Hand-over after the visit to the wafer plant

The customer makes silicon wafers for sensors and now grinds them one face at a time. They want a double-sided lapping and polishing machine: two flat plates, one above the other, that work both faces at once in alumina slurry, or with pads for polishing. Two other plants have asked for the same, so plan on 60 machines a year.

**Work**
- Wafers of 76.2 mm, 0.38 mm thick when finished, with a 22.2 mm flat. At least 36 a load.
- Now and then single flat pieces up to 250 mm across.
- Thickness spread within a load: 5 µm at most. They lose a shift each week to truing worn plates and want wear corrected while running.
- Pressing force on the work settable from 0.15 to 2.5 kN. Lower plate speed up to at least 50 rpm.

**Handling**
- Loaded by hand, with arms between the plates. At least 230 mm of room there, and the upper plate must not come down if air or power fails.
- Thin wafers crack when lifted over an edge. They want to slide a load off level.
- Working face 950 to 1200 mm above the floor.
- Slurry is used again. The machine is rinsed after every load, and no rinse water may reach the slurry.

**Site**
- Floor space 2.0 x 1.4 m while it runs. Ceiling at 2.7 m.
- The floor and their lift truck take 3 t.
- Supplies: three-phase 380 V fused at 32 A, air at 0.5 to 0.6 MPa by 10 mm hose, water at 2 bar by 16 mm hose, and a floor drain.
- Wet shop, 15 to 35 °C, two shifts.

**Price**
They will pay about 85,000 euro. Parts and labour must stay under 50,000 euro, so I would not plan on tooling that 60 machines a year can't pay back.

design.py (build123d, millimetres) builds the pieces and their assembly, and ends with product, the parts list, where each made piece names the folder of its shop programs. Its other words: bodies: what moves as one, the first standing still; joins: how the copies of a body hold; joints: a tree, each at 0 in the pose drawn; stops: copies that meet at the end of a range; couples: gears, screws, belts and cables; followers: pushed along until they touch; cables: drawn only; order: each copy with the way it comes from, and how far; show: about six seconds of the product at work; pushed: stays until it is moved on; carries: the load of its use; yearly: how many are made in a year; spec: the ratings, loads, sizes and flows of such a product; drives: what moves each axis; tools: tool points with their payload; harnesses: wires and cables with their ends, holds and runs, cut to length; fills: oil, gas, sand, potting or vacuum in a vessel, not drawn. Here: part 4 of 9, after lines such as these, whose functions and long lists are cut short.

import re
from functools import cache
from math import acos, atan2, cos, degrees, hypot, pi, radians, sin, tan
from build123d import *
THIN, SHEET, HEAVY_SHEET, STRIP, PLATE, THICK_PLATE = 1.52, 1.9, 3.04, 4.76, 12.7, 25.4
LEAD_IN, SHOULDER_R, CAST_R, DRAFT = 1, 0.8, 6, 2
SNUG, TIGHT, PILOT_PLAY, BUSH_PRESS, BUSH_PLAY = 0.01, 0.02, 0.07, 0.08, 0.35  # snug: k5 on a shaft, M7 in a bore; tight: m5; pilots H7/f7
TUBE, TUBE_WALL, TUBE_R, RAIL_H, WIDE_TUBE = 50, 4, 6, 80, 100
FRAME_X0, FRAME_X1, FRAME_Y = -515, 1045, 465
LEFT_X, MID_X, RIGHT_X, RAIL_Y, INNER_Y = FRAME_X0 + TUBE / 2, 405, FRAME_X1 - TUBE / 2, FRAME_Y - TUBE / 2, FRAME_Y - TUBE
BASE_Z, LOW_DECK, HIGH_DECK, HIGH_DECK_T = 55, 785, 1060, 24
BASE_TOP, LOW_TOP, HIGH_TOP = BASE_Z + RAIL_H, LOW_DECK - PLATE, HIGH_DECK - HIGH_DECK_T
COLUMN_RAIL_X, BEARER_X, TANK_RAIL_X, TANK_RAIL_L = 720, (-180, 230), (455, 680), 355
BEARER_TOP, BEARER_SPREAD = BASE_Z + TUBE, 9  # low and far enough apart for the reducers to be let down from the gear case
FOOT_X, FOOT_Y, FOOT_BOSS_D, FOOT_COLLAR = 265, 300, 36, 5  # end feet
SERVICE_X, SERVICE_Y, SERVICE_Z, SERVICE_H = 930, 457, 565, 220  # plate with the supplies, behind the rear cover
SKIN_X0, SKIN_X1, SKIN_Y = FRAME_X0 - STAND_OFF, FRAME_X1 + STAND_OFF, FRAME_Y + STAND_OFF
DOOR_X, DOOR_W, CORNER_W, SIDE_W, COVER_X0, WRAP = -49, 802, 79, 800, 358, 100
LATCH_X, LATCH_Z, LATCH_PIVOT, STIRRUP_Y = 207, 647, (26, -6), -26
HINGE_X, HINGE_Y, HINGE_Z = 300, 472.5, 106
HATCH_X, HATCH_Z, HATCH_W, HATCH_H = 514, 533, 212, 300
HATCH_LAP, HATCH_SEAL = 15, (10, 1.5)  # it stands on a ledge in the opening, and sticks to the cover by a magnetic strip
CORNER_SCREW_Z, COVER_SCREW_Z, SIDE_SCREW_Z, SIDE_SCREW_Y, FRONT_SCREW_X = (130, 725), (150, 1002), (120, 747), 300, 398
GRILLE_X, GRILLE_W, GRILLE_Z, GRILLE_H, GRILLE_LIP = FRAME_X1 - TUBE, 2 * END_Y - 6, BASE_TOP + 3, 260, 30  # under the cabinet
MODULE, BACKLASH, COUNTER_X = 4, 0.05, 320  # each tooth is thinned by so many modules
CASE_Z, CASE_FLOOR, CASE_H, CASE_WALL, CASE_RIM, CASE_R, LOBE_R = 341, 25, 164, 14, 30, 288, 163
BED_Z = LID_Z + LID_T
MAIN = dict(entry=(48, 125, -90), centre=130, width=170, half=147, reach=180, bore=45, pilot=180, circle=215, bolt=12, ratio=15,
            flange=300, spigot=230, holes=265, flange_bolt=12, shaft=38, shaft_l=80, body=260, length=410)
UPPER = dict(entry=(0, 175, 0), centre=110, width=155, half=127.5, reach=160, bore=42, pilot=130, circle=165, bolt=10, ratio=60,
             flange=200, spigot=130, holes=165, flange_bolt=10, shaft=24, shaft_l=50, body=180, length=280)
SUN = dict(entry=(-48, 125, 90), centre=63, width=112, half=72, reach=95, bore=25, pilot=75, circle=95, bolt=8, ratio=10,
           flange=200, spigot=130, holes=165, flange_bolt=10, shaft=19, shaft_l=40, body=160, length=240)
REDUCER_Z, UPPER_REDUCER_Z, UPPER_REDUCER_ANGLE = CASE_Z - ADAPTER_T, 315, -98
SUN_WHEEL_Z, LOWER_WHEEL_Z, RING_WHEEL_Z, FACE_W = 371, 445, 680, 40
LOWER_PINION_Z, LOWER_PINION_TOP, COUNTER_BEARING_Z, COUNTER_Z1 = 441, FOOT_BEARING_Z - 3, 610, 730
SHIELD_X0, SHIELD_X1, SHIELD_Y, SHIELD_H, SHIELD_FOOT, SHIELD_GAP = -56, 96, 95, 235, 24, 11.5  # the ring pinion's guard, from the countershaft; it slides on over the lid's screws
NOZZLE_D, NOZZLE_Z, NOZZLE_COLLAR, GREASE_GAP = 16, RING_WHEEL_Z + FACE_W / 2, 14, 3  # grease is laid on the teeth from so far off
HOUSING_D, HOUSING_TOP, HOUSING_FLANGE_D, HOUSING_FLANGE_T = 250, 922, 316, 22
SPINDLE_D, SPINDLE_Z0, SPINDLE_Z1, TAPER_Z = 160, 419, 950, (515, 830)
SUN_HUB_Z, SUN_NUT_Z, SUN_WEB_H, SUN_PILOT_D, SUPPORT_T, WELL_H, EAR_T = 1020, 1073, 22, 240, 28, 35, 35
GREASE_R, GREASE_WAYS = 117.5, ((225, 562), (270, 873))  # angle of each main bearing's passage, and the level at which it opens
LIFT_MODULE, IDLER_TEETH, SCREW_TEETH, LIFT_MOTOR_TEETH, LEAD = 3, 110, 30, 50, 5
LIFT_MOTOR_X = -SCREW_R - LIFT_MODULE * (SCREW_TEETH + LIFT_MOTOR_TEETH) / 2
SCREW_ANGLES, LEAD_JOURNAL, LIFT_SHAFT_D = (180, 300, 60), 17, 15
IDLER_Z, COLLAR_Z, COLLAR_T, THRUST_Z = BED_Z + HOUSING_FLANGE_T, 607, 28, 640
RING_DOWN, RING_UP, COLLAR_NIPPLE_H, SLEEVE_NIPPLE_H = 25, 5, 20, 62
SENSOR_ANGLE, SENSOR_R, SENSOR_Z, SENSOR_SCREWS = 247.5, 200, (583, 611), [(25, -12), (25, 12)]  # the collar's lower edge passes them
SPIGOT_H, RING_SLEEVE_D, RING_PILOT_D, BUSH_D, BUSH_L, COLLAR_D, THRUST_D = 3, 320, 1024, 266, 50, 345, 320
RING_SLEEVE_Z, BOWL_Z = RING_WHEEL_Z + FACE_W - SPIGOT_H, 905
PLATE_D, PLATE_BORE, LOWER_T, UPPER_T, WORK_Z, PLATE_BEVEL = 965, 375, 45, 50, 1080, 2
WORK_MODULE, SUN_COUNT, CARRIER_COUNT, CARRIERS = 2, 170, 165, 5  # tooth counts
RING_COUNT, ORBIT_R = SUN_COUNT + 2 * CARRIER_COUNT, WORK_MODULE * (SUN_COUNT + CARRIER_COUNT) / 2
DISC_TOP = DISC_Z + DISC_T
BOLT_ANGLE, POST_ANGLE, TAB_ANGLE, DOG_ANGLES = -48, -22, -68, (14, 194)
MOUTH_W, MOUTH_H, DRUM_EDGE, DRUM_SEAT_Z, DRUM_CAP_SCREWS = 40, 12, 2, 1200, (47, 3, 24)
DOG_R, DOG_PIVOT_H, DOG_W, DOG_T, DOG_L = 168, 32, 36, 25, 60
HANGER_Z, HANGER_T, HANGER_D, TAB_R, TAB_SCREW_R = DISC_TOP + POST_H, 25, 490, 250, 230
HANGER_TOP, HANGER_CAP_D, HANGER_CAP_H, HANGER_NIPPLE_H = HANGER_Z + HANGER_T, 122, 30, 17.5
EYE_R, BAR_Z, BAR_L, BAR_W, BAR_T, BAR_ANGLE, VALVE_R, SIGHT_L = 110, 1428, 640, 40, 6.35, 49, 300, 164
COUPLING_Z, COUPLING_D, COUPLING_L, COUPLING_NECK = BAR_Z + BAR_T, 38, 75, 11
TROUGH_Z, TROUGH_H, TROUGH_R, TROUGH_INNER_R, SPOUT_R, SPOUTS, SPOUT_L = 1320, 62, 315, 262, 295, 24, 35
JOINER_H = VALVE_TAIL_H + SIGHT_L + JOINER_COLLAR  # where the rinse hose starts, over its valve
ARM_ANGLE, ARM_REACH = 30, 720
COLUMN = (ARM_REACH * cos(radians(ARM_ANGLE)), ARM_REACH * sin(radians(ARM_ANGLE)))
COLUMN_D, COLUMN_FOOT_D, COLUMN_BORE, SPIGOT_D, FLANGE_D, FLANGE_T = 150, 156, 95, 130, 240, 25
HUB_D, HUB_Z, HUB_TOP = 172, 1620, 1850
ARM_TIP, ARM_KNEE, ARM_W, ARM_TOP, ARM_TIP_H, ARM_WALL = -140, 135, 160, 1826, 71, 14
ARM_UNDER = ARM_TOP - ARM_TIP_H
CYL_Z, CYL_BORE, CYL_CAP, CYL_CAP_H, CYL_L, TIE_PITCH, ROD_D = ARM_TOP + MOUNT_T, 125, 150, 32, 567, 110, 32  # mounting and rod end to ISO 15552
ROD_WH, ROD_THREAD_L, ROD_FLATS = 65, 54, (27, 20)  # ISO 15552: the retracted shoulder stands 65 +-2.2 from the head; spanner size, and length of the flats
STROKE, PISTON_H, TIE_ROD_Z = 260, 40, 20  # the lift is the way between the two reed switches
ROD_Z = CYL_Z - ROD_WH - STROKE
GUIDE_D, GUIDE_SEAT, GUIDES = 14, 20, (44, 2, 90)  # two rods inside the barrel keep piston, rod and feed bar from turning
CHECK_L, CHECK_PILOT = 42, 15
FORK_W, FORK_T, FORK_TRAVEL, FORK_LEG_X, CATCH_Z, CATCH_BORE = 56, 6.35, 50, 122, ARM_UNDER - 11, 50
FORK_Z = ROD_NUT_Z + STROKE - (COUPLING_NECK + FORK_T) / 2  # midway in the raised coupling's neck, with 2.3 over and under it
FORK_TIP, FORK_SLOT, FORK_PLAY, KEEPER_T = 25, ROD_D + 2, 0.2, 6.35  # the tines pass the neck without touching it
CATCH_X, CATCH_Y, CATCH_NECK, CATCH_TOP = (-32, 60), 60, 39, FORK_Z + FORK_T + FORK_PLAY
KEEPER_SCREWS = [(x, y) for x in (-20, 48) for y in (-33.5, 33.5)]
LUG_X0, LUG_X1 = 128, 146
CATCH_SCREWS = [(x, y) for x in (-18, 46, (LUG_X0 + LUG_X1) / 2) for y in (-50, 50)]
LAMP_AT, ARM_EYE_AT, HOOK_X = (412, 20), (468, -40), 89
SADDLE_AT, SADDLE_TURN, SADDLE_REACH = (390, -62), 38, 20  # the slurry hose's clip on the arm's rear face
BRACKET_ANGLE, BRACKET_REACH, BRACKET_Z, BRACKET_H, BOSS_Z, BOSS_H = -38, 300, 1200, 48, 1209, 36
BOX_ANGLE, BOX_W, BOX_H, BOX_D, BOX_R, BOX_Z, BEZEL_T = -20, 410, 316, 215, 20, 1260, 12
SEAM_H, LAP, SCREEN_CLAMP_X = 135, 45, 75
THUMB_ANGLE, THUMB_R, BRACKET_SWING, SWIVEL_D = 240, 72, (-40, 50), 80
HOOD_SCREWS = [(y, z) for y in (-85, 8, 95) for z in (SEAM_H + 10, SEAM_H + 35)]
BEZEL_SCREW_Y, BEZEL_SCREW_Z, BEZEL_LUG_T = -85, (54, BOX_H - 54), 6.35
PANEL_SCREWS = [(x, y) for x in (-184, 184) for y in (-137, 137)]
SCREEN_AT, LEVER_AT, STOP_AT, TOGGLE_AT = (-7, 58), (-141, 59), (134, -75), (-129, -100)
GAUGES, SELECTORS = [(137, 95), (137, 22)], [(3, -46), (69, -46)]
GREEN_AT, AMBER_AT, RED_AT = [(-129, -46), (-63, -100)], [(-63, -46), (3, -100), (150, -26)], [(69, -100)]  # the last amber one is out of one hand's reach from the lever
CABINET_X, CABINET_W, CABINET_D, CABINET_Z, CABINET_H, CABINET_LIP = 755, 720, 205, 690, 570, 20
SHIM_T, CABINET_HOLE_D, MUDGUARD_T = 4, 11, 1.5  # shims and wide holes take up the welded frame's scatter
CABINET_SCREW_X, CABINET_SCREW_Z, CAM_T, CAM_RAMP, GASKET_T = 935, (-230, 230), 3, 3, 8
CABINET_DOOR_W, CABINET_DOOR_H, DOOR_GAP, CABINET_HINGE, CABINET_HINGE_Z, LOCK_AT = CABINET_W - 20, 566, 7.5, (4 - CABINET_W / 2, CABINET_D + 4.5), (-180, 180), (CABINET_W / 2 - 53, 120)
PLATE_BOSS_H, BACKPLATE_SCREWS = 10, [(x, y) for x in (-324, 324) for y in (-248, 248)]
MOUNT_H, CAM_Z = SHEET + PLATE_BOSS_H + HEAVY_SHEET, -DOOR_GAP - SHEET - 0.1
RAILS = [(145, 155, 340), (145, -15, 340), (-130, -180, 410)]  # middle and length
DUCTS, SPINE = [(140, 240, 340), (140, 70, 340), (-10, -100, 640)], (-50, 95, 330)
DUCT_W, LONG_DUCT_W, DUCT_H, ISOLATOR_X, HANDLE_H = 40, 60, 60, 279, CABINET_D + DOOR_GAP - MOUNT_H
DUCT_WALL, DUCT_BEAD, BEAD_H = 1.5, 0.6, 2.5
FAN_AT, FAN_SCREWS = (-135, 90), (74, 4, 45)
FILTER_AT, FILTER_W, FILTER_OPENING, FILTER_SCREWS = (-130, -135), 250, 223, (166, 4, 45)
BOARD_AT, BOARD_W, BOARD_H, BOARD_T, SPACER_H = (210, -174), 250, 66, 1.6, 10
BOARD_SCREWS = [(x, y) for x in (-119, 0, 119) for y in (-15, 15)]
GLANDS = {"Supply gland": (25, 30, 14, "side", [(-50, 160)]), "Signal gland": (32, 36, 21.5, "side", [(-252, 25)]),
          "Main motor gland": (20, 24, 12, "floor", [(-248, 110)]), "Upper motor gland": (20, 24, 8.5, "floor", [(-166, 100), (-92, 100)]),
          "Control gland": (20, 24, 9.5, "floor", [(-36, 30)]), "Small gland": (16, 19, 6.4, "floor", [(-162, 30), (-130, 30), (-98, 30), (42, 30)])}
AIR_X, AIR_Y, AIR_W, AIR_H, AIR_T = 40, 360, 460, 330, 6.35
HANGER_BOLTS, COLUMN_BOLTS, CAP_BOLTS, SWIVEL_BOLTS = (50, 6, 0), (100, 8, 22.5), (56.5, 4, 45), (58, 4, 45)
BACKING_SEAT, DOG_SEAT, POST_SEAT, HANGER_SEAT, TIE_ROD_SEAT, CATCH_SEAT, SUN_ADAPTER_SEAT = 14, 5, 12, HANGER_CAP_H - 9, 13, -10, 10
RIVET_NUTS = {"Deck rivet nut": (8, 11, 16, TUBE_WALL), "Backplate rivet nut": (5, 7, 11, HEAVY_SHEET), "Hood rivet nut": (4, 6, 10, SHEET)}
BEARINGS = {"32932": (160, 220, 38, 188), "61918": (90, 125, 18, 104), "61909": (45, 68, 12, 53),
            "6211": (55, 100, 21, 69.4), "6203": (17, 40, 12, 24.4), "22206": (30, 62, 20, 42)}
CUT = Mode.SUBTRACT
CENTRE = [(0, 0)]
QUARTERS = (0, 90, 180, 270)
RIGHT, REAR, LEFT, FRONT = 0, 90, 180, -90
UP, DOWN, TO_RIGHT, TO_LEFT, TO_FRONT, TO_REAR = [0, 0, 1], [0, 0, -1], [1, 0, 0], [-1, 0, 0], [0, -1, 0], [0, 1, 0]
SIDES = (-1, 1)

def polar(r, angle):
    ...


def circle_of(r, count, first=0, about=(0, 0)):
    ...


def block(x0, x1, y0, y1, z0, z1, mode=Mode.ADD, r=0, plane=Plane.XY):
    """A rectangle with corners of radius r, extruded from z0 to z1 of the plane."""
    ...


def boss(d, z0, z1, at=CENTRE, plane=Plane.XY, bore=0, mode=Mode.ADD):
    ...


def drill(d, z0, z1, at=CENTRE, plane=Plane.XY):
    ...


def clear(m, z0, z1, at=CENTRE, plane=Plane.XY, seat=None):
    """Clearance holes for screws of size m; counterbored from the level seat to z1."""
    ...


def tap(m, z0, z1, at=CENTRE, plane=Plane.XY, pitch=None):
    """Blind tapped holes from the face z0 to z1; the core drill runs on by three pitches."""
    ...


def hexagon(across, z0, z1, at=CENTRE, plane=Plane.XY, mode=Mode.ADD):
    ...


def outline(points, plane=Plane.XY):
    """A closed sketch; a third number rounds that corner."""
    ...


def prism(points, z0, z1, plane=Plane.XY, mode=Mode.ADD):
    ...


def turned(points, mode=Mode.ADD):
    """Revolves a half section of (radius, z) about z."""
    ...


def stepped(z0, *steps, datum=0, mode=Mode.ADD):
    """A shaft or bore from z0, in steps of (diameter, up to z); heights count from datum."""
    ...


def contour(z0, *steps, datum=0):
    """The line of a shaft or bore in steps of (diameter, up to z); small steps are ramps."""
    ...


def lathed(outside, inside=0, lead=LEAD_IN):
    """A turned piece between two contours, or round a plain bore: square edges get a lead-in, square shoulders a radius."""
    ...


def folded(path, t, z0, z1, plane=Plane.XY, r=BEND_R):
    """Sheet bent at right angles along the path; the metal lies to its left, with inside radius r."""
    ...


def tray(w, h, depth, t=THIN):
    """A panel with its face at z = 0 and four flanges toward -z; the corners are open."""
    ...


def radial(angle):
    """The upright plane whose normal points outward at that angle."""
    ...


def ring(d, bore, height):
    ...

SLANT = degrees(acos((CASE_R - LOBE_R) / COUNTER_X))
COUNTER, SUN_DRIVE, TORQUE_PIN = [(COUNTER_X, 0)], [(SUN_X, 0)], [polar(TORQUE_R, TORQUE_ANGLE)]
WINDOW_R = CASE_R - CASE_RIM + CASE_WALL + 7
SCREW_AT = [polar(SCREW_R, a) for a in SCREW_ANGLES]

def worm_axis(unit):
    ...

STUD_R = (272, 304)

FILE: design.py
def make_piston_rod():
    top = CYL_Z + CYL_L - CYL_CAP_H - STROKE - ROD_Z
    with BuildPart() as part:
        stepped(-ROD_THREAD_L, (27, 0), (ROD_D, top - PISTON_H), (CYL_BORE - 0.1, top))
        drill(GUIDE_D + 0.1, top - PISTON_H, top, circle_of(*GUIDES))  # sealed bushes
        for angle in (FRONT, REAR):
            block(-ROD_D, ROD_D, 0, ROD_FLATS[1], ROD_FLATS[0] / 2 + 0.05, ROD_D, CUT, plane=radial(angle))
    return part.part


def make_air_fitting():
    with BuildPart() as part:
        stepped(-10, (20.96, 0), (17, 24))
        hexagon(24, 0, 9)
        drill(7, -10, 24)
    return part.part


def make_check_valve():
    with BuildPart() as part:
        stepped(-10, (20.96, 0), (17, CHECK_L))
        hexagon(24, 0, CHECK_L - 16)
        boss(10, 8, CHECK_L - 6, [(0, CHECK_PILOT)])
        drill(7, -10, CHECK_L)
        drill(2.5, CHECK_L - 16, CHECK_L - 6, [(0, CHECK_PILOT)])
    return part.part


def make_reed_band():
    return ring(CYL_BORE + 8.2, CYL_BORE + 7, 8)

def make_reed_switch():
    r = CYL_BORE / 2 + 3.5
    with BuildPart() as part:
        block(r - 2, r + 12, -6, 6, -15, 15, r=2)
        drill(2 * r + 1.2, -4, 4)
        drill(2 * r, -15, 15)
    return part.part


def make_catch_block():
    """The fork slides in its channel under the rod's nut, and then bridges the bore."""
    top, half = CATCH_TOP - ARM_UNDER, (FORK_W + FORK_PLAY) / 2
    with BuildPart() as part:
        block(*CATCH_X, -CATCH_Y, CATCH_Y, -19, 0, r=3)
        block(*CATCH_X, -CATCH_NECK, CATCH_NECK, 0, top, r=8)
        drill(CATCH_BORE, -19, top)
        block(*CATCH_X, -half, half, FORK_Z - ARM_UNDER, top, CUT)
        tap(5, top, top - 12, KEEPER_SCREWS)
        clear(8, 0, -19, CATCH_SCREWS[:4], seat=CATCH_SEAT)
    return part.part


def make_fork_keeper():
    """Roofs the channel, so that a coupling that rises against the fork can't lift it."""
    with BuildPart() as part:
        block(*CATCH_X, -CATCH_NECK, CATCH_NECK, 0, KEEPER_T, r=8)
        drill(CATCH_BORE, 0, KEEPER_T)
        clear(5, 0, KEEPER_T, KEEPER_SCREWS)
    return part.part


def make_catch_fork():
    with BuildPart() as part:
        block(FORK_TIP, FORK_LEG_X + 4, -FORK_W / 2, FORK_W / 2, 0, FORK_T)
        block(0, FORK_TRAVEL + FORK_SLOT / 2, -FORK_SLOT / 2, FORK_SLOT / 2, 0, FORK_T, CUT, ROD_D / 2)
        fillet(part.edges().filter_by(Axis.Z).group_by(Axis.X)[0], 1.5)
    return part.part


def make_fork_leg():
    """About the catch cylinder's rod."""
    with BuildPart() as part:
        prism([(-20, FORK_Z - CATCH_Z), (-12, -11, 4), (12, -11, 4), (20, FORK_Z - CATCH_Z)], 0, STRIP)
        clear(8, 0, STRIP)
    return part.part


def make_catch_lug():
    with BuildPart() as part:
        block(LUG_X0, LUG_X1, -CATCH_Y, CATCH_Y, -25, 0)
        block(LUG_X0, LUG_X1, -20, 20, 0, 6)
        drill(20, LUG_X0, LUG_X1, [(0, CATCH_Z - ARM_UNDER)], Plane.YZ)
        clear(8, 0, -25, CATCH_SCREWS[4:], seat=CATCH_SEAT)
    return part.part


def make_catch_cylinder():
    with BuildPart() as part:
        stepped(-18, (20, 0), (24, 50 + FORK_TRAVEL))
        block(-5, 5, 10, 24, 3, 22)  # push-in elbow
        block(10, 23, -4.5, 4.5, 18, 42)  # reed switch with M8 socket, made while the fork is in
        block(-23, -10, -4.5, 4.5, 18 + FORK_TRAVEL, 42 + FORK_TRAVEL)  # and one for out, without which the plate isn't raised
        stepped(-18, (8.1, 20), (20, 30 + FORK_TRAVEL), mode=CUT)
    return part.part


def make_catch_rod():
    shoulder = FORK_LEG_X - LUG_X1
    with BuildPart() as part:
        stepped(shoulder - 11, (8, 20 + FORK_TRAVEL), (19.9, 30 + FORK_TRAVEL))
        hexagon(13, shoulder, shoulder + 4)
    return part.part


LAMP_D, LAMP_BASE, LAMP_TIER = 42, 190, 55


def make_lamp_pole():
    with BuildPart() as part:
        stepped(-12, (12, 0), (15, 142), (LAMP_D + 2, 165), (LAMP_D, LAMP_BASE), *[step for k in (1, 2, 3) for step in (
            (20, LAMP_BASE + k * LAMP_TIER - 9), (LAMP_D, LAMP_BASE + k * LAMP_TIER))])
        fillet(part.edges().sort_by(Axis.Z)[-1], 7)
        hexagon(22, 0, 7)
    return part.part


def make_lamp_lens():
    return ring(LAMP_D, 20, LAMP_TIER - 9)


def bracket_casting(stock=0):
    low, high = BOSS_Z - BRACKET_Z, BOSS_Z + BOSS_H - BRACKET_Z
    with BuildPart() as part:
        prism([(60, 4), (BRACKET_REACH - 40, low + 4), (BRACKET_REACH - 40, high - 8), (60, BRACKET_H - 4)], -42, 42, Plane.XZ)
        fillet(part.edges().sort_by(SortBy.LENGTH)[-4:], 4)
        for d, bore, z0, z1, x in ((172, COLUMN_D, 0, BRACKET_H, 0), (130, SWIVEL_D + 0.1, low, high, BRACKET_REACH)):
            boss(d, z0 - stock, z1 + stock, [(x, 0)])
            drill(bore - 2 * stock, z0 - stock, z1 + stock, [(x, 0)])
    return part.part


# ---------------------------------------------------------------- control box

def make_box_bracket():
    casting = bracket_casting()
    with BuildPart() as part:
        add(casting)
        drill(COLUMN_D + 2, 0, 1)  # clears the radius of the column's shoulder
        drill(8, 70, 90, [(0, BRACKET_H / 2)], radial(THUMB_ANGLE))
    return part.part


def make_thumb_screw():
    with BuildPart() as part:
        lathed(contour(0, (8, 22), (16, 28), (6, 36)), lead=0.5)
    return part.part


def make_box_swivel():
    top = BOX_Z - BOSS_Z - BOSS_H
    with BuildPart() as part:
        lathed(contour(-BOSS_H - 22, (SWIVEL_D, -3), (SWIVEL_D - 4, 0), (142, top)), [(28, -BOSS_H - 22, 4), (28, top)])
        drill(6, 0, top, circle_of(*SWIVEL_BOLTS))
    return part.part


def make_friction_washer():
    return ring(108, 80.5, 3)


BOX_FRONT = BOX_D / 2 - BEZEL_T  # along the normal of Plane.XZ, which points to the front


def make_box_tray():
    x = BOX_W / 2 - THIN
    with BuildPart() as part:
        folded([(-x, SEAM_H + LAP), (-x, 0), (x, 0), (x, SEAM_H + LAP)], SHEET, -BOX_D / 2, BOX_FRONT, Plane.XZ, BOX_R - SHEET)
        drill(56, 0, SHEET)
        clear(6, 0, SHEET, circle_of(*SWIVEL_BOLTS))
        drill(RIVET_NUTS["Hood rivet nut"][1], -x, x, HOOD_SCREWS, Plane.YZ)
        clear(3, -x, x, [(BEZEL_SCREW_Y, BEZEL_SCREW_Z[0])], Plane.YZ)
    return part.part


def make_box_hood():
    x = BOX_W / 2
    with BuildPart() as part:
        folded([(x, SEAM_H), (x, BOX_H), (-x, BOX_H), (-x, SEAM_H)], THIN, -BOX_D / 2, BOX_FRONT, Plane.XZ, BOX_R - THIN)
        clear(4, -x, x, HOOD_SCREWS, Plane.YZ)
        clear(3, -x, x, [(BEZEL_SCREW_Y, BEZEL_SCREW_Z[1])], Plane.YZ)
    return part.part


def box_face(inset, z0, z1, mode=Mode.ADD):
    block(inset - BOX_W / 2, BOX_W / 2 - inset, inset - BOX_H / 2, BOX_H / 2 - inset, z0, z1, mode, max(BOX_R - inset, 8))


def make_box_back():
    with BuildPart() as part:
        box_face(0, 0, SHEET)
    return part.part


def make_box_bezel():
    with BuildPart() as part:
        box_face(0, -BEZEL_T, 0)
        fillet(part.edges().group_by(Axis.Z)[-1], 3)
        box_face(10, -2 - HEAVY_SHEET, 0, CUT)
        box_face(28, -BEZEL_T, 0, CUT)
        drill(4, -BEZEL_T, 0, PANEL_SCREWS)
    return part.part


def make_bezel_lug():
    reach = BOX_FRONT + BEZEL_SCREW_Y
    with BuildPart() as part:
        block(-BEZEL_LUG_T / 2, BEZEL_LUG_T / 2, -10, 10, 0, 2 * reach)
        drill(3, -BEZEL_LUG_T, BEZEL_LUG_T, [(0, reach)], Plane.YZ)
    return part.part


def make_control_panel():
    x, y = SCREEN_AT
    with BuildPart() as part:
        box_face(10.5, -HEAVY_SHEET, 0)
        block(x - 86, x + 86, y - 66, y + 66, -HEAVY_SHEET, 0, CUT)
        drill(22.5, -HEAVY_SHEET, 0, GREEN_AT + AMBER_AT + RED_AT + SELECTORS + [STOP_AT, LEVER_AT])  # IEC 60947-5-1
        drill(42, -HEAVY_SHEET, 0, GAUGES)
        drill(12, -HEAVY_SHEET, 0, [TOGGLE_AT])
        clear(4, -HEAVY_SHEET, 0, PANEL_SCREWS)
    return part.part


def make_touch_screen():
    with BuildPart() as part:
        block(-92, 92, -72, 72, 0, 6, r=4)
        chamfer(part.edges().group_by(Axis.Z)[-1], 2)
        block(-86, 86, -66, 66, -44, 0)
        block(-57, 57, -43, 43, 3, 6, CUT)
        drill(4, -44, -34, circle_of(SCREEN_CLAMP_X, 2))
    return part.part


def make_screen_clamp():
    with BuildPart() as part:
        folded([(-8, -45.5), (16, -45.5), (16, -HEAVY_SHEET)], 1.5, -30, 30, Plane.XZ)
        clear(4, -45.5, -44)
    return part.part


def make_screen_glass():
    with BuildPart() as part:
        block(-57, 57, -43, 43, 3, 4.5)
    return part.part


@cache
def make_operator():
    """Bezel, barrel and contact block of a 22 mm control."""
    with BuildPart() as part:
        stepped(-22, (22.5, 0), (29, 11))
        chamfer(part.edges().sort_by(Axis.Z)[-1], 1.5)
        block(-7, 7, -8, 8, -55, -22)
        stepped(-16, (12.1, 2), (23.2, 11), mode=CUT)
    return part.part


@cache
def make_button_cap():
    with BuildPart() as part:
        stepped(-12, (12, 6), (23, 13))
        fillet(part.edges().sort_by(Axis.Z)[-1], 1.5)
    return part.part


def make_selector_knob():
    with BuildPart() as part:
        stepped(-16, (12, 2), (23, 12))
        block(-3, 3, -11, 16, 12, 25, r=2)
    return part.part


def make_stop_mushroom():
    with BuildPart() as part:
        stepped(-12, (12, 6), (23, 22), (40, 36))
        fillet(part.edges().sort_by(Axis.Z)[-1], 6)
    return part.part


def make_lift_lever():
    with BuildPart() as part:
        turned([(0, -16), (6, -16), (6, 2), (11.5, 2), (11.5, 12), (5, 22), (2.5, 22), (2.5, 50), (4.5, 54), (4.5, 70, 3), (0, 70)])
    return part.part


def make_toggle_switch():
    with BuildPart() as part:
        stepped(-25, (12, 9), (4, 24))
        hexagon(16, 0, 3)
    return part.part


def make_gauge():
    with BuildPart() as part:
        stepped(-40, (10, -26), (42, 0), (49, 7))
        chamfer(part.edges().sort_by(Axis.Z)[-1], 1.5)
        drill(42, 2, 7)
        boss(5, 2, 6)
        prism([(-6, -8), (-8, -6), (12, 12.6), (12.6, 12)], 5, 6)  # pointer
    return part.part


def make_gauge_dial():
    with BuildPart() as part:
        boss(42, 2, 4, bore=5)
        with Locations((0, 0, 4)), PolarLocations(17.5, 11, -45, 297):
            Box(4, 0.7, 0.6, mode=CUT)
    return part.part


# ---------------------------------------------------------------- electrical cabinet and air plate

# name: catalogue name, width, height, depth, grams, places on the plate
INVERTERS = {"Main inverter": ("inverter 380 V 7.5 kW with safe torque off", 110, 230, 170, 3000, [(-275, 90)]),
             "Upper inverter": ("inverter 380 V 2.2 kW with safe torque off, for mounting side by side", 72, 160, 145, 1400, [(-182, 55)]),
             "Sun inverter": ("inverter 380 V 0.75 kW with safe torque off, for mounting side by side", 68, 160, 130, 1100, [(-110, 55)])}
AIR_UNITS = {"Filter regulator": ("air filter regulator G3/8 1 MPa with shut-off valve and distributor", 80, 200, 65, 900, [(-170, 225)]),
             "Load regulator": ("electro-pneumatic regulator G1/4 24 V 0.9 MPa", 50, 120, 55, 350, [(-30, 265)]),
             "Valve block": ("solenoid valve manifold 4 stations 24 V 3 W with silencers", 100, 140, 70, 1300, [(40, 80)]),
             "Pressure switch": ("air pressure switch G1/8 24 V", 35, 70, 40, 100, [(185, 80)])}
# push-in ports: side (toward +x: 1), place along it, height, hose
AIR_PORTS = {"Filter regulator": {"in": (-1, 40, 32, 10), "load": (1, 40, 32, 8), "out": (1, -35, 45, 10)},
             "Load regulator": {"in": (-1, 0, 32, 8), "out": (1, 0, 32, 8)},
             "Valve block": {"rod": (-1, -38, 22, 10), "cap": (-1, -14, 22, 10), "fork": (-1, -26, 48, 4), "pilot": (-1, -8, 48, 4),  # each from a station of its own
                             "supply gauge": (-1, 10, 22, 4), "load gauge": (-1, 10, 48, 4), "switch": (1, 0, 22, 4), "supply": (0, -30, 45, 10), "load": (0, 30, 32, 8)},
             "Pressure switch": {"in": (-1, 0, 22, 4)}}
PORT_L = 12
# Nets of the interface board: what it switches, and what it senses
# FORK and PILOT vent when off. The plate rises through the shut check valve; PILOT is on only while lever and second button are held to lower, or the plate lies on the work
# DIVERT holds the diverter at the tank; when off, its spring rests it at waste
AIR_VALVES = ["RAISE", "LOWER", "LOAD", "FORK", "PILOT"]
OUTPUTS = ["GREEN", "AMBER", "RED", *AIR_VALVES, "DIVERT", "RINSE"]
INPUTS = ["AT_WASTE", "LEVEL_OK", "AT_TOP", "AT_WORK", "FORK_IN", "FORK_OUT", "RING_LOW", "RING_HIGH", "AIR_OK"]
GUARDS = ["FRONT_A", "FRONT_B", "REAR_A", "REAR_B"]
PLUS, FUSED, MINUS, SAFE, SAFE_FUSED = "+24V", "+24VF", "GND", "+24VS", "+24VSF"  # the air valves' supply comes through the safety relay's contacts
# headers of 3.81 pitch: edge (top: 1), place along it, nets
PLUG_PITCH, PIN_ROW = 3.81, BOARD_H / 2 - 8
PLUGS = {"outputs": (1, -88, ["Q_" + net for net in OUTPUTS]), "fan": (1, -54, [FUSED, MINUS]), "supply": (1, -30, [PLUS, MINUS, SAFE]),
         "inputs": (1, 10, INPUTS), "analogue": (1, 48, ["SET", "ACTUAL"]), "guards": (1, 78, GUARDS),
         "lamp": (-1, -113, [FUSED, *OUTPUTS[:3]]), "valves": (-1, -91, [SAFE_FUSED, *AIR_VALVES]), "diverter": (-1, -71, [FUSED, "DIVERT", "AT_WASTE"]),
         "rinse": (-1, -58, ["AT_WASTE", "RINSE"]), "fork": (-1, -12, [FUSED, *INPUTS[4:6]]),
         **{net: (-1, -47 + 11 * k, [FUSED, net]) for k, net in enumerate(INPUTS[1:4])},
         **{net: (-1, 3 + 15 * k, [FUSED, MINUS, net]) for k, net in enumerate(INPUTS[6:])},
         "regulator": (-1, 50, [FUSED, "SET", MINUS, "ACTUAL"]),
         "front door": (-1, 69, [FUSED, "FRONT_A", MINUS, "FRONT_B"]), "rear door": (-1, 88, [FUSED, "REAR_A", MINUS, "REAR_B"])}
PLUG_REF = {name: f"J{k}" for k, name in enumerate(PLUGS, 1)}
UPRIGHT_PLUGS = [name for name, (side, *_) in PLUGS.items() if side > 0] + ["lamp", "valves"]  # beside the earth terminals, fingers come only from the front
# name: catalogue name, width, height, depth, grams, rail, places across the plate
RAIL_UNITS = {"Main breaker": ("circuit breaker 3-pole 400 V C32", 54, 85, 75, 350, 0, [4]),
              "Main contactor": ("safety contactor 3-pole 32 A coil 24 V with mirror contact", 55, 85, 100, 530, 0, [62]),
              "Upper breaker": ("circuit breaker 3-pole 400 V C10", 54, 85, 75, 350, 0, [120]),
              "Motor breaker": ("circuit breaker 3-pole 400 V C4", 54, 85, 75, 350, 0, [176]),
              "Control breaker": ("circuit breaker 2-pole 400 V C2", 36, 85, 75, 230, 0, [224]),
              "Power supply": ("rail power supply 380 V to 24 V 4 A, current-limited", 55, 85, 115, 650, 0, [284]),
              "Safety relay": ("safety relay 24 V with three two-channel inputs", 45, 85, 115, 300, 1, [0]),
              "Controller": ("PLC 24 V 20 inputs 16 outputs with analogue channels and RS-485", 140, 85, 75, 550, 1, [100]),
              "Supply terminals": ("rail terminals 12 x 2.5 mm2 with two bridges, one with an earthing foot", 64, 50, 48, 120, 1, [207]),
              "Isolator": ("switch disconnector 3-pole 400 V 40 A with earth terminal and long shaft", 72, 85, 110, 450, 1, [ISOLATOR_X]),
              "Motor starter": ("motor starter 3-pole with overload relay 0.1 to 1 A and break contact, coil 24 V", 36, 70, 80, 260, 2, [-312, -275, -238, -201]),
              "Motor terminals": ("rail terminals 3 x 2.5 mm2 and earth", 28, 50, 48, 45, 2, [x for x, _ in GLANDS["Small gland"][-1][:3]]),
              "Control terminals": ("rail terminals 20 x 1.5 mm2", 86, 50, 48, 130, 2, [GLANDS["Control gland"][-1][0][0]]),
              "Earth terminals": ("rail earth terminals 8 x 10 mm2", 66, 50, 48, 210, 2, [GLANDS["Small gland"][-1][3][0]])}


def feed_through(pitch, poles, height=30):
    return {"in": (1, 0, height, pitch, poles), "out": (-1, 0, height, pitch, poles)}


# rows of terminals: side (top: 1), place along it, height, pitch, poles
TERMINALS = {**{name: feed_through(18, 3) for name in ("Main breaker", "Upper breaker", "Motor breaker")},
             "Control breaker": feed_through(18, 2),
             "Main contactor": {**feed_through(14, 3), "coil": (1, 0, 52, 8, 4)},
             "Power supply": {"in": (1, 0, 30, 8, 3), "out": (-1, 0, 44, 8, 2)},
             "Safety relay": {"out": (1, 0, 44, 4.5, 9), "in": (-1, 0, 44, 5, 8)},
             "Controller": {"supply": (1, 58, 44, 5, 2), "out": (1, 0, 44, 4, 16), "in": (-1, 22, 44, 4, 20), "data": (-1, -45, 44, 4, 6)},
             "Supply terminals": feed_through(5, 12),
             "Isolator": {"out": (1, 0, 30, 17, 4), "in": (-1, -8.5, 75, 17, 3), "earth": (-1, 25.5, 75, 17, 1)},
             "Motor starter": {**feed_through(9, 3, 24), "coil": (1, 0, 48, 7, 4)},
             "Motor terminals": feed_through(6, 4),
             "Control terminals": feed_through(4, 20),
             "Earth terminals": feed_through(8, 8),
             "Main inverter": {"in": (-1, -27, 25, 12, 4), "out": (-1, 27, 110, 12, 4), "data": (-1, 35, 50, 4, 4)},
             **dict.fromkeys(("Upper inverter", "Sun inverter"), {"in": (-1, -14, 25, 8, 4), "out": (-1, 14, 100, 8, 4), "data": (-1, 18, 50, 4, 4)})}


def ear_holes(units):
    return [(x, y + side * (h / 2 - 7)) for _, _, h, _, _, places in units.values() for x, y in places for side in SIDES]


def wire_entries(name, half):
    """The mouths of a unit's terminals in its top and bottom faces."""
    for side, x, height, pitch, poles in TERMINALS[name].values():
        mouths = [(x + pitch * (k - (poles - 1) / 2), height) for k in range(poles)]
        drill(min(0.7 * pitch, 7), -side * half, -side * (half - 6), mouths, Plane.XZ)


def unit_foot(w, h):
    block(-w / 2, w / 2, -h / 2, h / 2, 0, 4, r=3)
    clear(5, 0, 4, [(0, side * (h / 2 - 7)) for side in SIDES])


def inverter(name):
    _, w, h, depth, *_ = INVERTERS[name]
    with BuildPart() as part:
        unit_foot(w, h)
        block(-w / 2, w / 2, 15 - h / 2, h / 2 - 15, 4, depth - 4, r=4)
        block(-w / 4, w / 4, 0, h / 2 - 22, depth - 4, depth, r=2)  # keypad
        with Locations((0, 0, 11)), GridLocations(10, 0, w // 10 - 1, 1):  # air passes through the heat sink
            Box(6, h, 14, mode=CUT)
        wire_entries(name, h / 2 - 15)
    return part.part


def port_place(name, port):
    """On the unit's face, looking out."""
    (_, w, h, *_), (side, along, height, _) = AIR_UNITS[name], AIR_PORTS[name][port]
    return Pos(*((side * w / 2, along) if side else (along, h / 2 - 15)), height) * radial(90 - 90 * side).location


def air_unit(name):
    _, w, h, depth, *_ = AIR_UNITS[name]
    with BuildPart() as part:
        unit_foot(w, h)
        if name == "Filter regulator":  # head, knob, bowl and distributor
            block(-w / 2, w / 2, 15, 60, 4, depth - 5)
            boss(34, 15 - h / 2, -60, [(-12, 32)], Plane.XZ)
            boss(46, -15, h / 2 - 20, [(-12, 32)], Plane.XZ)
            block(w / 2 - 22, w / 2, -50, 15, 4, depth - 5)
        else:
            block(-w / 2, w / 2, 15 - h / 2, h / 2 - 15, 4, depth, r=3)
        for port, (*_, hose) in AIR_PORTS[name].items():
            boss(hose + 6, 0, PORT_L, plane=Plane(port_place(name, port)), bore=0.6 * hose)
    return part.part


def rail_unit(name):
    _, w, h, depth, *_ = RAIL_UNITS[name]
    with BuildPart() as part:
        block(-w / 2, w / 2, -h / 2, h / 2, 2, 0.75 * depth)
        block(-w / 2, w / 2, -22.5, 22.5, 0.75 * depth, depth)
        block(-w / 2, w / 2, -17.5, 17.5, 2, 7.5, CUT)
        wire_entries(name, h / 2)
        if "breaker" in name:
            block(4 - w / 2, w / 2 - 4, 4, 10, depth, depth + 8)
        if name == "Isolator":
            stepped(depth - 20, (16.1, depth - 9.9), (8.1, depth), mode=CUT)
    return part.part


def make_isolator_bezel():
    """Seals on the door's face, z = 0."""
    with BuildPart() as part:
        block(-32, 32, -32, 32, 0, 5, r=4)
        boss(22.3, -20, 0)
        drill(16.1, -20, 5)
    return part.part


def make_isolator_handle():
    """Its coupling turns the shaft, and lets the door open only when switched off; it is drawn as a plain socket"""
    with BuildPart() as part:
        block(-8, 8, -28, 28, 5, 23, r=3)
        boss(16, -20, 5)
        drill(9.5, -20, -5)
        drill(7, -8, 8, [(19, 15)], Plane.YZ)  # for a padlock
    return part.part


def make_isolator_shaft():
    depth = RAIL_UNITS["Isolator"][3]
    with BuildPart() as part:
        stepped(depth - 20, (16, depth - 10), (8, HANDLE_H - 8))
    return part.part


def end_screws(x, y, length, angle=0):
    return circle_of(length / 2 - 15, 2, angle, (x, y))


def din_rail(length):
    with BuildPart() as part:  # EN 60715, 35 x 7.5
        prism([(-13.5, 0), (13.5, 0), (13.5, 6.5), (17.5, 6.5), (17.5, 7.5), (12.5, 7.5), (12.5, 1), (-12.5, 1), (-12.5, 7.5), (-17.5, 7.5), (-17.5, 6.5), (-13.5, 6.5)],
              -length / 2, length / 2, Plane.YZ)
        clear(5, 0, 1, end_screws(0, 0, length))
    return part.part


def wire_duct(length, gaps, across=DUCT_W):
    """Fingers are broken out at each gap: its side, its place and its width."""
    wall = (across - DUCT_WALL) / 2
    fingers = [(x, side * wall) for x in range(10 - length // 2, length // 2, 20) for side in SIDES
               if not any(side == s and abs(x - at) < width / 2 + 5 for s, at, width in gaps)]
    with BuildPart() as part:
        block(-length / 2, length / 2, -across / 2, across / 2, 0, 5)
        block(-length / 2, length / 2, DUCT_WALL - across / 2, across / 2 - DUCT_WALL, 1, 5, CUT)
        with BuildSketch(Plane.XY.offset(5)), Locations(*fingers):
            Rectangle(10, DUCT_WALL)
        extrude(amount=DUCT_H - 5 - BEAD_H)
        with BuildSketch(Plane.XY.offset(DUCT_H - BEAD_H)), Locations(*fingers):
            Rectangle(10, DUCT_WALL + 2 * DUCT_BEAD)
        extrude(amount=BEAD_H)
        clear(5, 0, 1, end_screws(0, 0, length))
    return part.part


def duct_cover(length, across=DUCT_W):
    """Its two lips snap under the beads of the fingers."""
    y, lip, half = across / 2 + DUCT_BEAD, DUCT_H - BEAD_H, length / 2 - 3
    side = [(y, DUCT_H), (y, lip), (y - DUCT_BEAD, lip), (y + 0.3, lip - 3), (y + DUCT_WALL, lip - 3), (y + DUCT_WALL, DUCT_H + DUCT_WALL, 1)]
    with BuildPart() as part:
        prism(side + [(-p[0], *p[1:]) for p in side[::-1]], -half, half, Plane.YZ)
    return part.part


def level_duct(number, across=DUCT_W):
    """Open toward each row of terminals that looks at it, and where the upright duct joins."""
    middle, level, length = DUCTS[number]
    units = [(name, x, RAILS[rail][1]) for name, (*_, rail, places) in RAIL_UNITS.items() for x in places]
    units += [(name, unit[-1][0][0], RAILS[1][1]) for name, unit in INVERTERS.items()]
    rows = [(side, x + along, y) for name, x, y in units for side, along, height, *_ in TERMINALS[name].values() if height < DUCT_H]
    rows += [(side, BOARD_AT[0] + x, BOARD_AT[1]) for side, x, _ in PLUGS.values()]
    return wire_duct(length, [(-side, x - middle, 16) for side, x, y in rows if 0 < side * (level - y) < 90] + [(1, SPINE[0] - middle, DUCT_W + 10)], across)


def make_upright_duct():
    _, middle, length = SPINE
    return wire_duct(length, [(1, middle - level, DUCT_W + 10) for _, level, _ in DUCTS[:2]])


RAIL_SCREWS = [p for row in RAILS + DUCTS for p in end_screws(*row)] + end_screws(*SPINE, 90)
SPACERS = [(BOARD_AT[0] + x, BOARD_AT[1] + y) for x, y in BOARD_SCREWS]


def on_wall(wall, along, height):
    """A place on the cabinet's outside, looking out; the mains come in at the side."""
    x, y, angle = {"side": (CABINET_W / 2, along, 0), "roof": (along, CABINET_H / 2, 90), "floor": (along, -CABINET_H / 2, -90)}[wall]
    return Pos(x, y, MOUNT_H + height) * radial(angle).location


def gland_holes(wall):
    for thread, _, _, its_wall, places in GLANDS.values():
        for place in places * (its_wall == wall):
            drill(thread + 0.5, -SHEET, 0, plane=Plane(on_wall(wall, *place)))


def make_cabinet():
    """Back and sides; the back's outer face is z = 0."""
    x, y = CABINET_W / 2, CABINET_H / 2 - SHEET
    with BuildPart() as part:
        folded([(CABINET_LIP - x, CABINET_D), (-x, CABINET_D), (-x, 0), (x, 0), (x, CABINET_D), (x - CABINET_LIP, CABINET_D)], SHEET, -y, y, Plane.XZ)
        drill(CABINET_HOLE_D, -x, x, [(z, CABINET_SCREW_X - CABINET_X) for z in CABINET_SCREW_Z], Plane.YZ)
        gland_holes("side")
    return part.part


def make_cabinet_shim():
    """The leaves hang on the screw by their slot; they are drawn as one"""
    with BuildPart() as part:
        block(-15, 15, -17.5, 17.5, 0, SHIM_T, r=3)
        block(-4.5, 4.5, -30, 4.5, 0, SHIM_T, CUT, 4)
    return part.part


def cabinet_end(side):
    """Roof or floor, with its lip."""
    x, y = CABINET_W / 2 - CABINET_LIP - 0.5, side * CABINET_H / 2
    folded([(y, 0), (y, CABINET_D), (y - side * CABINET_LIP, CABINET_D)][::side], SHEET, -x, x, Plane.YZ)
    block(-CABINET_W / 2, CABINET_W / 2, *sorted((y, y - side * SHEET)), 0, CABINET_D - 5)


def make_cabinet_floor():
    with BuildPart() as part:
        cabinet_end(-1)
        gland_holes("floor")
    return part.part


def make_cabinet_roof():
    outlet = Plane(on_wall("roof", *FAN_AT))
    with BuildPart() as part:
        cabinet_end(1)
        with BuildSketch(outlet):
            for x in range(-50, 51, 10):
                with Locations((x, 0)):
                    SlotOverall(2 * round((57 ** 2 - x ** 2) ** 0.5), 7, rotation=90)
        extrude(amount=-SHEET, mode=CUT)
        clear(4, -SHEET, 0, circle_of(*FAN_SCREWS), outlet)
    return part.part


def make_cabinet_fan():
    """Hangs under z = 0."""
    with BuildPart() as part:
        block(-60, 60, -60, 60, -38, 0, r=6)
        drill(116, -38, 0)
        boss(50, -36, 0)
        with Locations((0, 0, -2)), PolarLocations(41, 4, 45):
            Box(38, 5, 4)
        with Locations((0, 0, -20)), PolarLocations(39, 7):  # rotor
            Box(33, 30, 1.5, rotation=(50, 0, 0))
        drill(4, -10, 0, circle_of(*FAN_SCREWS))
    return part.part


def make_inlet_filter():
    half, mat = FILTER_W / 2, FILTER_OPENING / 2
    with BuildPart() as part:
        block(-half, half, -half, half, 0, 12, r=5)
        block(-mat, mat, -mat, mat, 0, 9, CUT, 5)  # room of the mat
        with GridLocations(mat - 2, 10, 2, 21):
            Box(mat - 7, 7, 30, mode=CUT)
        drill(4, 0, 9, circle_of(*FILTER_SCREWS))
    return part.part


def make_plate_boss():
    return ring(16, 6, PLATE_BOSS_H)


def make_backplate():
    x, y = CABINET_W / 2 - CABINET_LIP - 4, CABINET_H / 2 - CABINET_LIP - 3
    with BuildPart() as part:
        block(-x, x, -y, y, 0, HEAVY_SHEET, r=5)
        clear(6, 0, HEAVY_SHEET, BACKPLATE_SCREWS)
        drill(RIVET_NUTS["Backplate rivet nut"][1], 0, HEAVY_SHEET, ear_holes(INVERTERS) + RAIL_SCREWS)
        drill(3, 0, HEAVY_SHEET, SPACERS)
    return part.part


def make_interface_board():
    with BuildPart() as part:
        block(-BOARD_W / 2, BOARD_W / 2, -BOARD_H / 2, BOARD_H / 2, 0, BOARD_T)
        drill(3.2, 0, BOARD_T, BOARD_SCREWS)
    return part.part


def make_board_spacer():
    with BuildPart() as part:
        hexagon(5.5, 0, SPACER_H)
        boss(3, -6, 0)
        drill(3, SPACER_H - 7, SPACER_H)
    return part.part


def make_cabinet_door():
    (x, y), half = FILTER_AT, FILTER_OPENING / 2
    with BuildPart() as part:
        tray(CABINET_DOOR_W, CABINET_DOOR_H, DOOR_GAP - 1)
        block(x - half, x + half, y - half, y + half, -THIN, 0, CUT, 5)
        clear(4, -THIN, 0, circle_of(*FILTER_SCREWS, FILTER_AT))
        drill(19, -THIN, 0, [LOCK_AT])
        drill(22.5, -THIN, 0, [(ISOLATOR_X, RAILS[1][1])])
    return part.part


def make_door_gasket():
    """Drawn as thick as it is when free, midway between door and lip, which squeeze it by a quarter."""
    x, y, top = CABINET_W / 2 - CABINET_LIP, CABINET_H / 2 - CABINET_LIP, (GASKET_T - DOOR_GAP - THIN) / 2
    with BuildPart() as part:
        block(-x - 6, x + 6, -y - 8, y + 8, top - GASKET_T, top)
        block(-x, x, -y - 2, y + 2, top - GASKET_T, top, CUT)
    return part.part


def hinge_eye(z0, z1, bore, reach):
    """Weld-on eye of a hinge with a separate pin; its foot lies at x = reach."""
    with BuildPart() as part:
        boss(8, z0, z1)
        block(min(reach, 0), max(reach, 0), -2.5, 2.5, z0, z1)
        drill(bore, z0, z1)
    return part.part


def make_cabinet_hinge_eye():
    return hinge_eye(-30, 0, 5 - TIGHT, CABINET_D - CABINET_HINGE[1])


def make_cabinet_hinge_pin():
    with BuildPart() as part:
        stepped(-25, (5, 30.1), (8, 32))
        chamfer(part.edges().sort_by(Axis.Z)[0], LEAD_IN)
    return part.part


def make_cabinet_hinge_socket():
    return hinge_eye(0.1, 30, 5.1, -CABINET_DOOR_W / 2 - CABINET_HINGE[0])


def make_lock_body():
    with BuildPart() as part:
        stepped(CAM_Z + 0.2, (19, 0), (28, 4))
        stepped(CAM_Z, (12.1, 0), (16.1, 4), mode=CUT)
    return part.part


def make_lock_nut():
    with BuildPart() as part:
        hexagon(24, -THIN - 5, -THIN)
        drill(19, -THIN - 5, -THIN)
    return part.part


def make_lock_plug():
    with BuildPart() as part:
        stepped(CAM_Z, (12, 0), (16, 4))
        block(-4, 4, -4, 4, CAM_Z - CAM_T + 0.2, CAM_Z)
        block(-1, 1, -5, 5, 1, 4, CUT)
        drill(5, CAM_Z - CAM_T, CAM_Z + 8)
    return part.part


def make_lock_cam():
    """Its tongue's wings and tip are bent back, and draw the door in against the gasket."""
    face = [(-14, CAM_Z - CAM_RAMP), (-3, CAM_Z), (3, CAM_Z), (14, CAM_Z - CAM_RAMP)]
    tongue, knee = face + [(y, z - CAM_T) for y, z in face[::-1]], 36
    with BuildPart() as part:
        block(-10, 20, -9, 9, CAM_Z - CAM_T, CAM_Z, r=4)
        prism(tongue, 16, knee, Plane.YZ)
        extrude(outline(tongue, Plane.YZ.offset(knee)), hypot(6, CAM_RAMP), dir=(6, 0, -CAM_RAMP))
        block(-4, 4, -4, 4, CAM_Z - CAM_T, CAM_Z, CUT)
    return part.part


def make_air_plate():
    with BuildPart() as part:
        block(-AIR_W / 2, AIR_W / 2, BEARER_TOP - BASE_TOP, AIR_H, -AIR_T, 0)
        drill(5, -AIR_T, 0, ear_holes(AIR_UNITS))
    return part.part


# ---------------------------------------------------------------- where the copies stand

def on_axis(z, angle=0, at=(0, 0)):
    return Location((*at, z), (0, 0, angle))


def upright(z, points=CENTRE, angle=0):
    return [on_axis(z, angle, p) for p in points]


def inverted(z, points):
    return [Location((*p, z), (180, 0, 0)) for p in points]


def facing(x, y, z, angle):
    """The piece's z points outward at that angle, its y up."""
    return Pos(x, y, z) * radial(angle).location


def within(frame, places):
    return [frame * place for place in places]


DOORS = [on_axis(0, angle, (DOOR_X, 0)) for angle in (0, 180)]
LATCHES = [door * facing(x, -SKIN_Y, LATCH_Z, FRONT) for door in DOORS for x in (-LATCH_X, LATCH_X)]
DOOR_HINGES = [door * facing(x, -HINGE_Y, HINGE_Z, RIGHT) for door in DOORS for x in (-HINGE_X, HINGE_X)]
COVER_FIXINGS = ([facing(LEFT_X, s * SKIN_Y, z, s * 90) for s in SIDES for z in CORNER_SCREW_Z]
                 + [facing(SKIN_X0, s * RAIL_Y, z, LEFT) for s in SIDES for z in CORNER_SCREW_Z]
                 + [facing(SKIN_X0, s * SIDE_SCREW_Y, z, LEFT) for s in SIDES for z in SIDE_SCREW_Z]
                 + [facing(SKIN_X1, s * RAIL_Y, z, RIGHT) for s in SIDES for z in COVER_SCREW_Z])
WASHER_FIXINGS = [facing(FRONT_SCREW_X, s * SKIN_Y, COVER_SCREW_Z[1], s * 90) for s in SIDES]
FEET = [(x, s * y) for x, y in ((FOOT_X, RAIL_Y), (LEFT_X, FOOT_Y), (RIGHT_X, FOOT_Y)) for s in SIDES]
# name: the copy that it is welded to, the middle of its foot, the way it stands out, and the way of its bar
BRIDGES = {**{f"front sill {k}": ("Base rail-1", (x, -INNER_Y, BEARER_TOP + 16), TO_REAR, TO_LEFT) for k, x in enumerate((230, 90, -115, -320), 1)},
           **{f"left sill {k}": ("Base cross rail-1", (LEFT_X, y, BASE_TOP), UP, TO_REAR) for k, y in enumerate((-220, -50, 120), 1)},
           "rear floor": ("Cross rail-1", (TANK_RAIL_X[0], 345, BASE_Z + TUBE), UP, TO_RIGHT),
           "end sill": ("Base end rail-1", (RIGHT_X, 200, BASE_TOP), UP, [1, 1, 0]),
           **{f"left post {k}": ("Left post-1", (LEFT_X, -INNER_Y, z), TO_REAR, UP) for k, z in enumerate((300, 540), 1)},
           **{f"column air {k}": ("Column post-1", (650, INNER_Y, z), TO_FRONT, UP) for k, z in enumerate((340, 600, 860), 1)},
           **{f"column signals {k}": ("Column post-1", (595, INNER_Y, z), TO_FRONT, UP) for k, z in enumerate((700, 900), 1)},
           "middle post": ("Middle post-2", (MID_X, INNER_Y, 700), TO_FRONT, TO_LEFT),
           **{f"rear rail {k}": ("Low rail-2", (x, INNER_Y, LOW_TOP - TUBE / 2), TO_FRONT, TO_LEFT) for k, x in enumerate((230, -20, -330), 1)},
           **{f"end rail {k}": ("Low end rail-1", (FRAME_X0 + TUBE, y, LOW_TOP - TUBE / 2), TO_RIGHT, TO_FRONT) for k, y in enumerate((240, 0, -240), 1)},
           "front rail": ("Low rail-1", (-300, -INNER_Y, LOW_TOP - TUBE / 2), TO_REAR, TO_RIGHT)}

BRIDGE_AT = {name: Plane(foot, bar, out).location for name, (_, foot, out, bar) in BRIDGES.items()}
GRILLE = facing(GRILLE_X, 0, GRILLE_Z, RIGHT)
HATCH = facing(HATCH_X, -SKIN_Y - HATCH_SEAL[1], HATCH_Z, FRONT)
SERVICE = facing(SERVICE_X, SERVICE_Y, SERVICE_Z, REAR)
INTERLOCKS = [door * Pos(0, -RAIL_Y, LOW_TOP - TUBE) for door in DOORS]
CASE_COVER = facing(*polar(WINDOW_R, -SLANT), CASE_Z, -SLANT)
SENSOR_BRACKET = on_axis(BED_Z, SENSOR_ANGLE, polar(SENSOR_R, SENSOR_ANGLE))
SENSORS = [facing(*polar(SENSOR_R, SENSOR_ANGLE), z, SENSOR_ANGLE) for z in SENSOR_Z]
GREASE_POINTS = [*[(HOUSING_FLANGE_D / 2, angle, BED_Z + HOUSING_FLANGE_T / 2) for angle, _ in GREASE_WAYS], (COLLAR_D / 2, FRONT, COLLAR_Z + COLLAR_NIPPLE_H),
                 (RING_SLEEVE_D / 2 - 10, FRONT, RING_SLEEVE_Z + SLEEVE_NIPPLE_H), (HANGER_CAP_D / 2, FRONT, HANGER_TOP + HANGER_NIPPLE_H)]
NOZZLE = facing(COUNTER_X, SHIELD_Y, NOZZLE_Z, REAR)
MAIN_REDUCER, UPPER_REDUCER, SUN_REDUCER = Pos(COUNTER_X, 0, REDUCER_Z), on_axis(UPPER_REDUCER_Z, UPPER_REDUCER_ANGLE), on_axis(REDUCER_Z, REAR, SUN_DRIVE[0])
SHAFT_ENDS = [Pos(COUNTER_X, 0, COUNTER_Z1), Pos(0, 0, DRUM_SEAT_Z), *inverted(REDUCER_Z - MAIN["width"], COUNTER)]
RETAINER_Z = UPPER_REDUCER_Z - UPPER["width"]
MAIN_BEARINGS = inverted(TAPER_Z[0] + BEARINGS["32932"][2], CENTRE) + upright(TAPER_Z[1])  # back to back
SLEEVE_NUTS = inverted(SUN_WHEEL_Z, CENTRE) + upright(SUN_NUT_Z)
MAIN_MOTOR = MAIN_REDUCER * facing(MAIN["reach"], *worm_axis(MAIN)[0], RIGHT) * Rot(0, 0, 90)
UPPER_MOTOR = UPPER_REDUCER * facing(UPPER["reach"], *worm_axis(UPPER)[0], RIGHT) * Rot(0, 0, 180)
SUN_MOTOR = SUN_REDUCER * facing(SUN["reach"], *worm_axis(SUN)[0], RIGHT) * Rot(0, 0, 90)
LEAD_SCREWS = [on_axis(BED_Z, a * (1 + IDLER_TEETH / SCREW_TEETH), p) for a, p in zip(SCREW_ANGLES, SCREW_AT)]
STOOL = Pos(LIFT_MOTOR_X, 0, BED_Z)
CARRIER_AT = [Rot(0, 0, 360 * k / CARRIERS) * Pos(ORBIT_R, 0, WORK_Z) for k in range(CARRIERS)]
DOG_PIVOTS = [Rot(0, 0, a) * Pos(DOG_R, 0, DISC_TOP + DOG_PIVOT_H) for a in DOG_ANGLES]
TABS = [Rot(0, 0, TAB_ANGLE + q) * Pos(TAB_R, 0, TROUGH_Z) for q in QUARTERS]
STUDS = [polar(r, TAB_ANGLE + q) for q in QUARTERS for r in STUD_R]
VALVES = [Rot(0, 0, BAR_ANGLE + a) * Pos(VALVE_R, 0, COUPLING_Z) for a in (180, 0)]
JOINER = VALVES[1] * Pos(0, 0, JOINER_H)
ARM, CYLINDER = on_axis(ARM_TOP, ARM_ANGLE), on_axis(CYL_Z, ARM_ANGLE)
CATCH = ARM * facing(LUG_X1, 0, CATCH_Z - ARM_TOP, RIGHT)
CAP = on_axis(HUB_TOP, ARM_ANGLE, COLUMN)
LAMP = ARM * Pos(*LAMP_AT)
SADDLE = ARM * facing(SADDLE_AT[0], ARM_W / 2, SADDLE_AT[1], REAR) * Rot(0, 0, -SADDLE_TURN)
BRACKET = on_axis(BRACKET_Z, BRACKET_ANGLE, COLUMN)
SWIVEL = circle_of(BRACKET_REACH, 1, BRACKET_ANGLE, COLUMN)
BOX = on_axis(BOX_Z, BOX_ANGLE, SWIVEL[0])
BEZEL = BOX * facing(0, -BOX_D / 2, BOX_H / 2, FRONT)
BEZEL_FIXINGS = list(zip((BOX_W / 2 - THIN, BOX_W / 2), (SHEET, THIN), BEZEL_SCREW_Z))  # outer face, sheet and height, in tray and hood
PANEL = BEZEL * Pos(0, 0, -2)
CABINET = facing(CABINET_X, 0, CABINET_Z, RIGHT)
BACKPLATE, CABINET_DOOR = CABINET * Pos(0, 0, MOUNT_H), CABINET * Pos(0, 0, CABINET_D + DOOR_GAP)
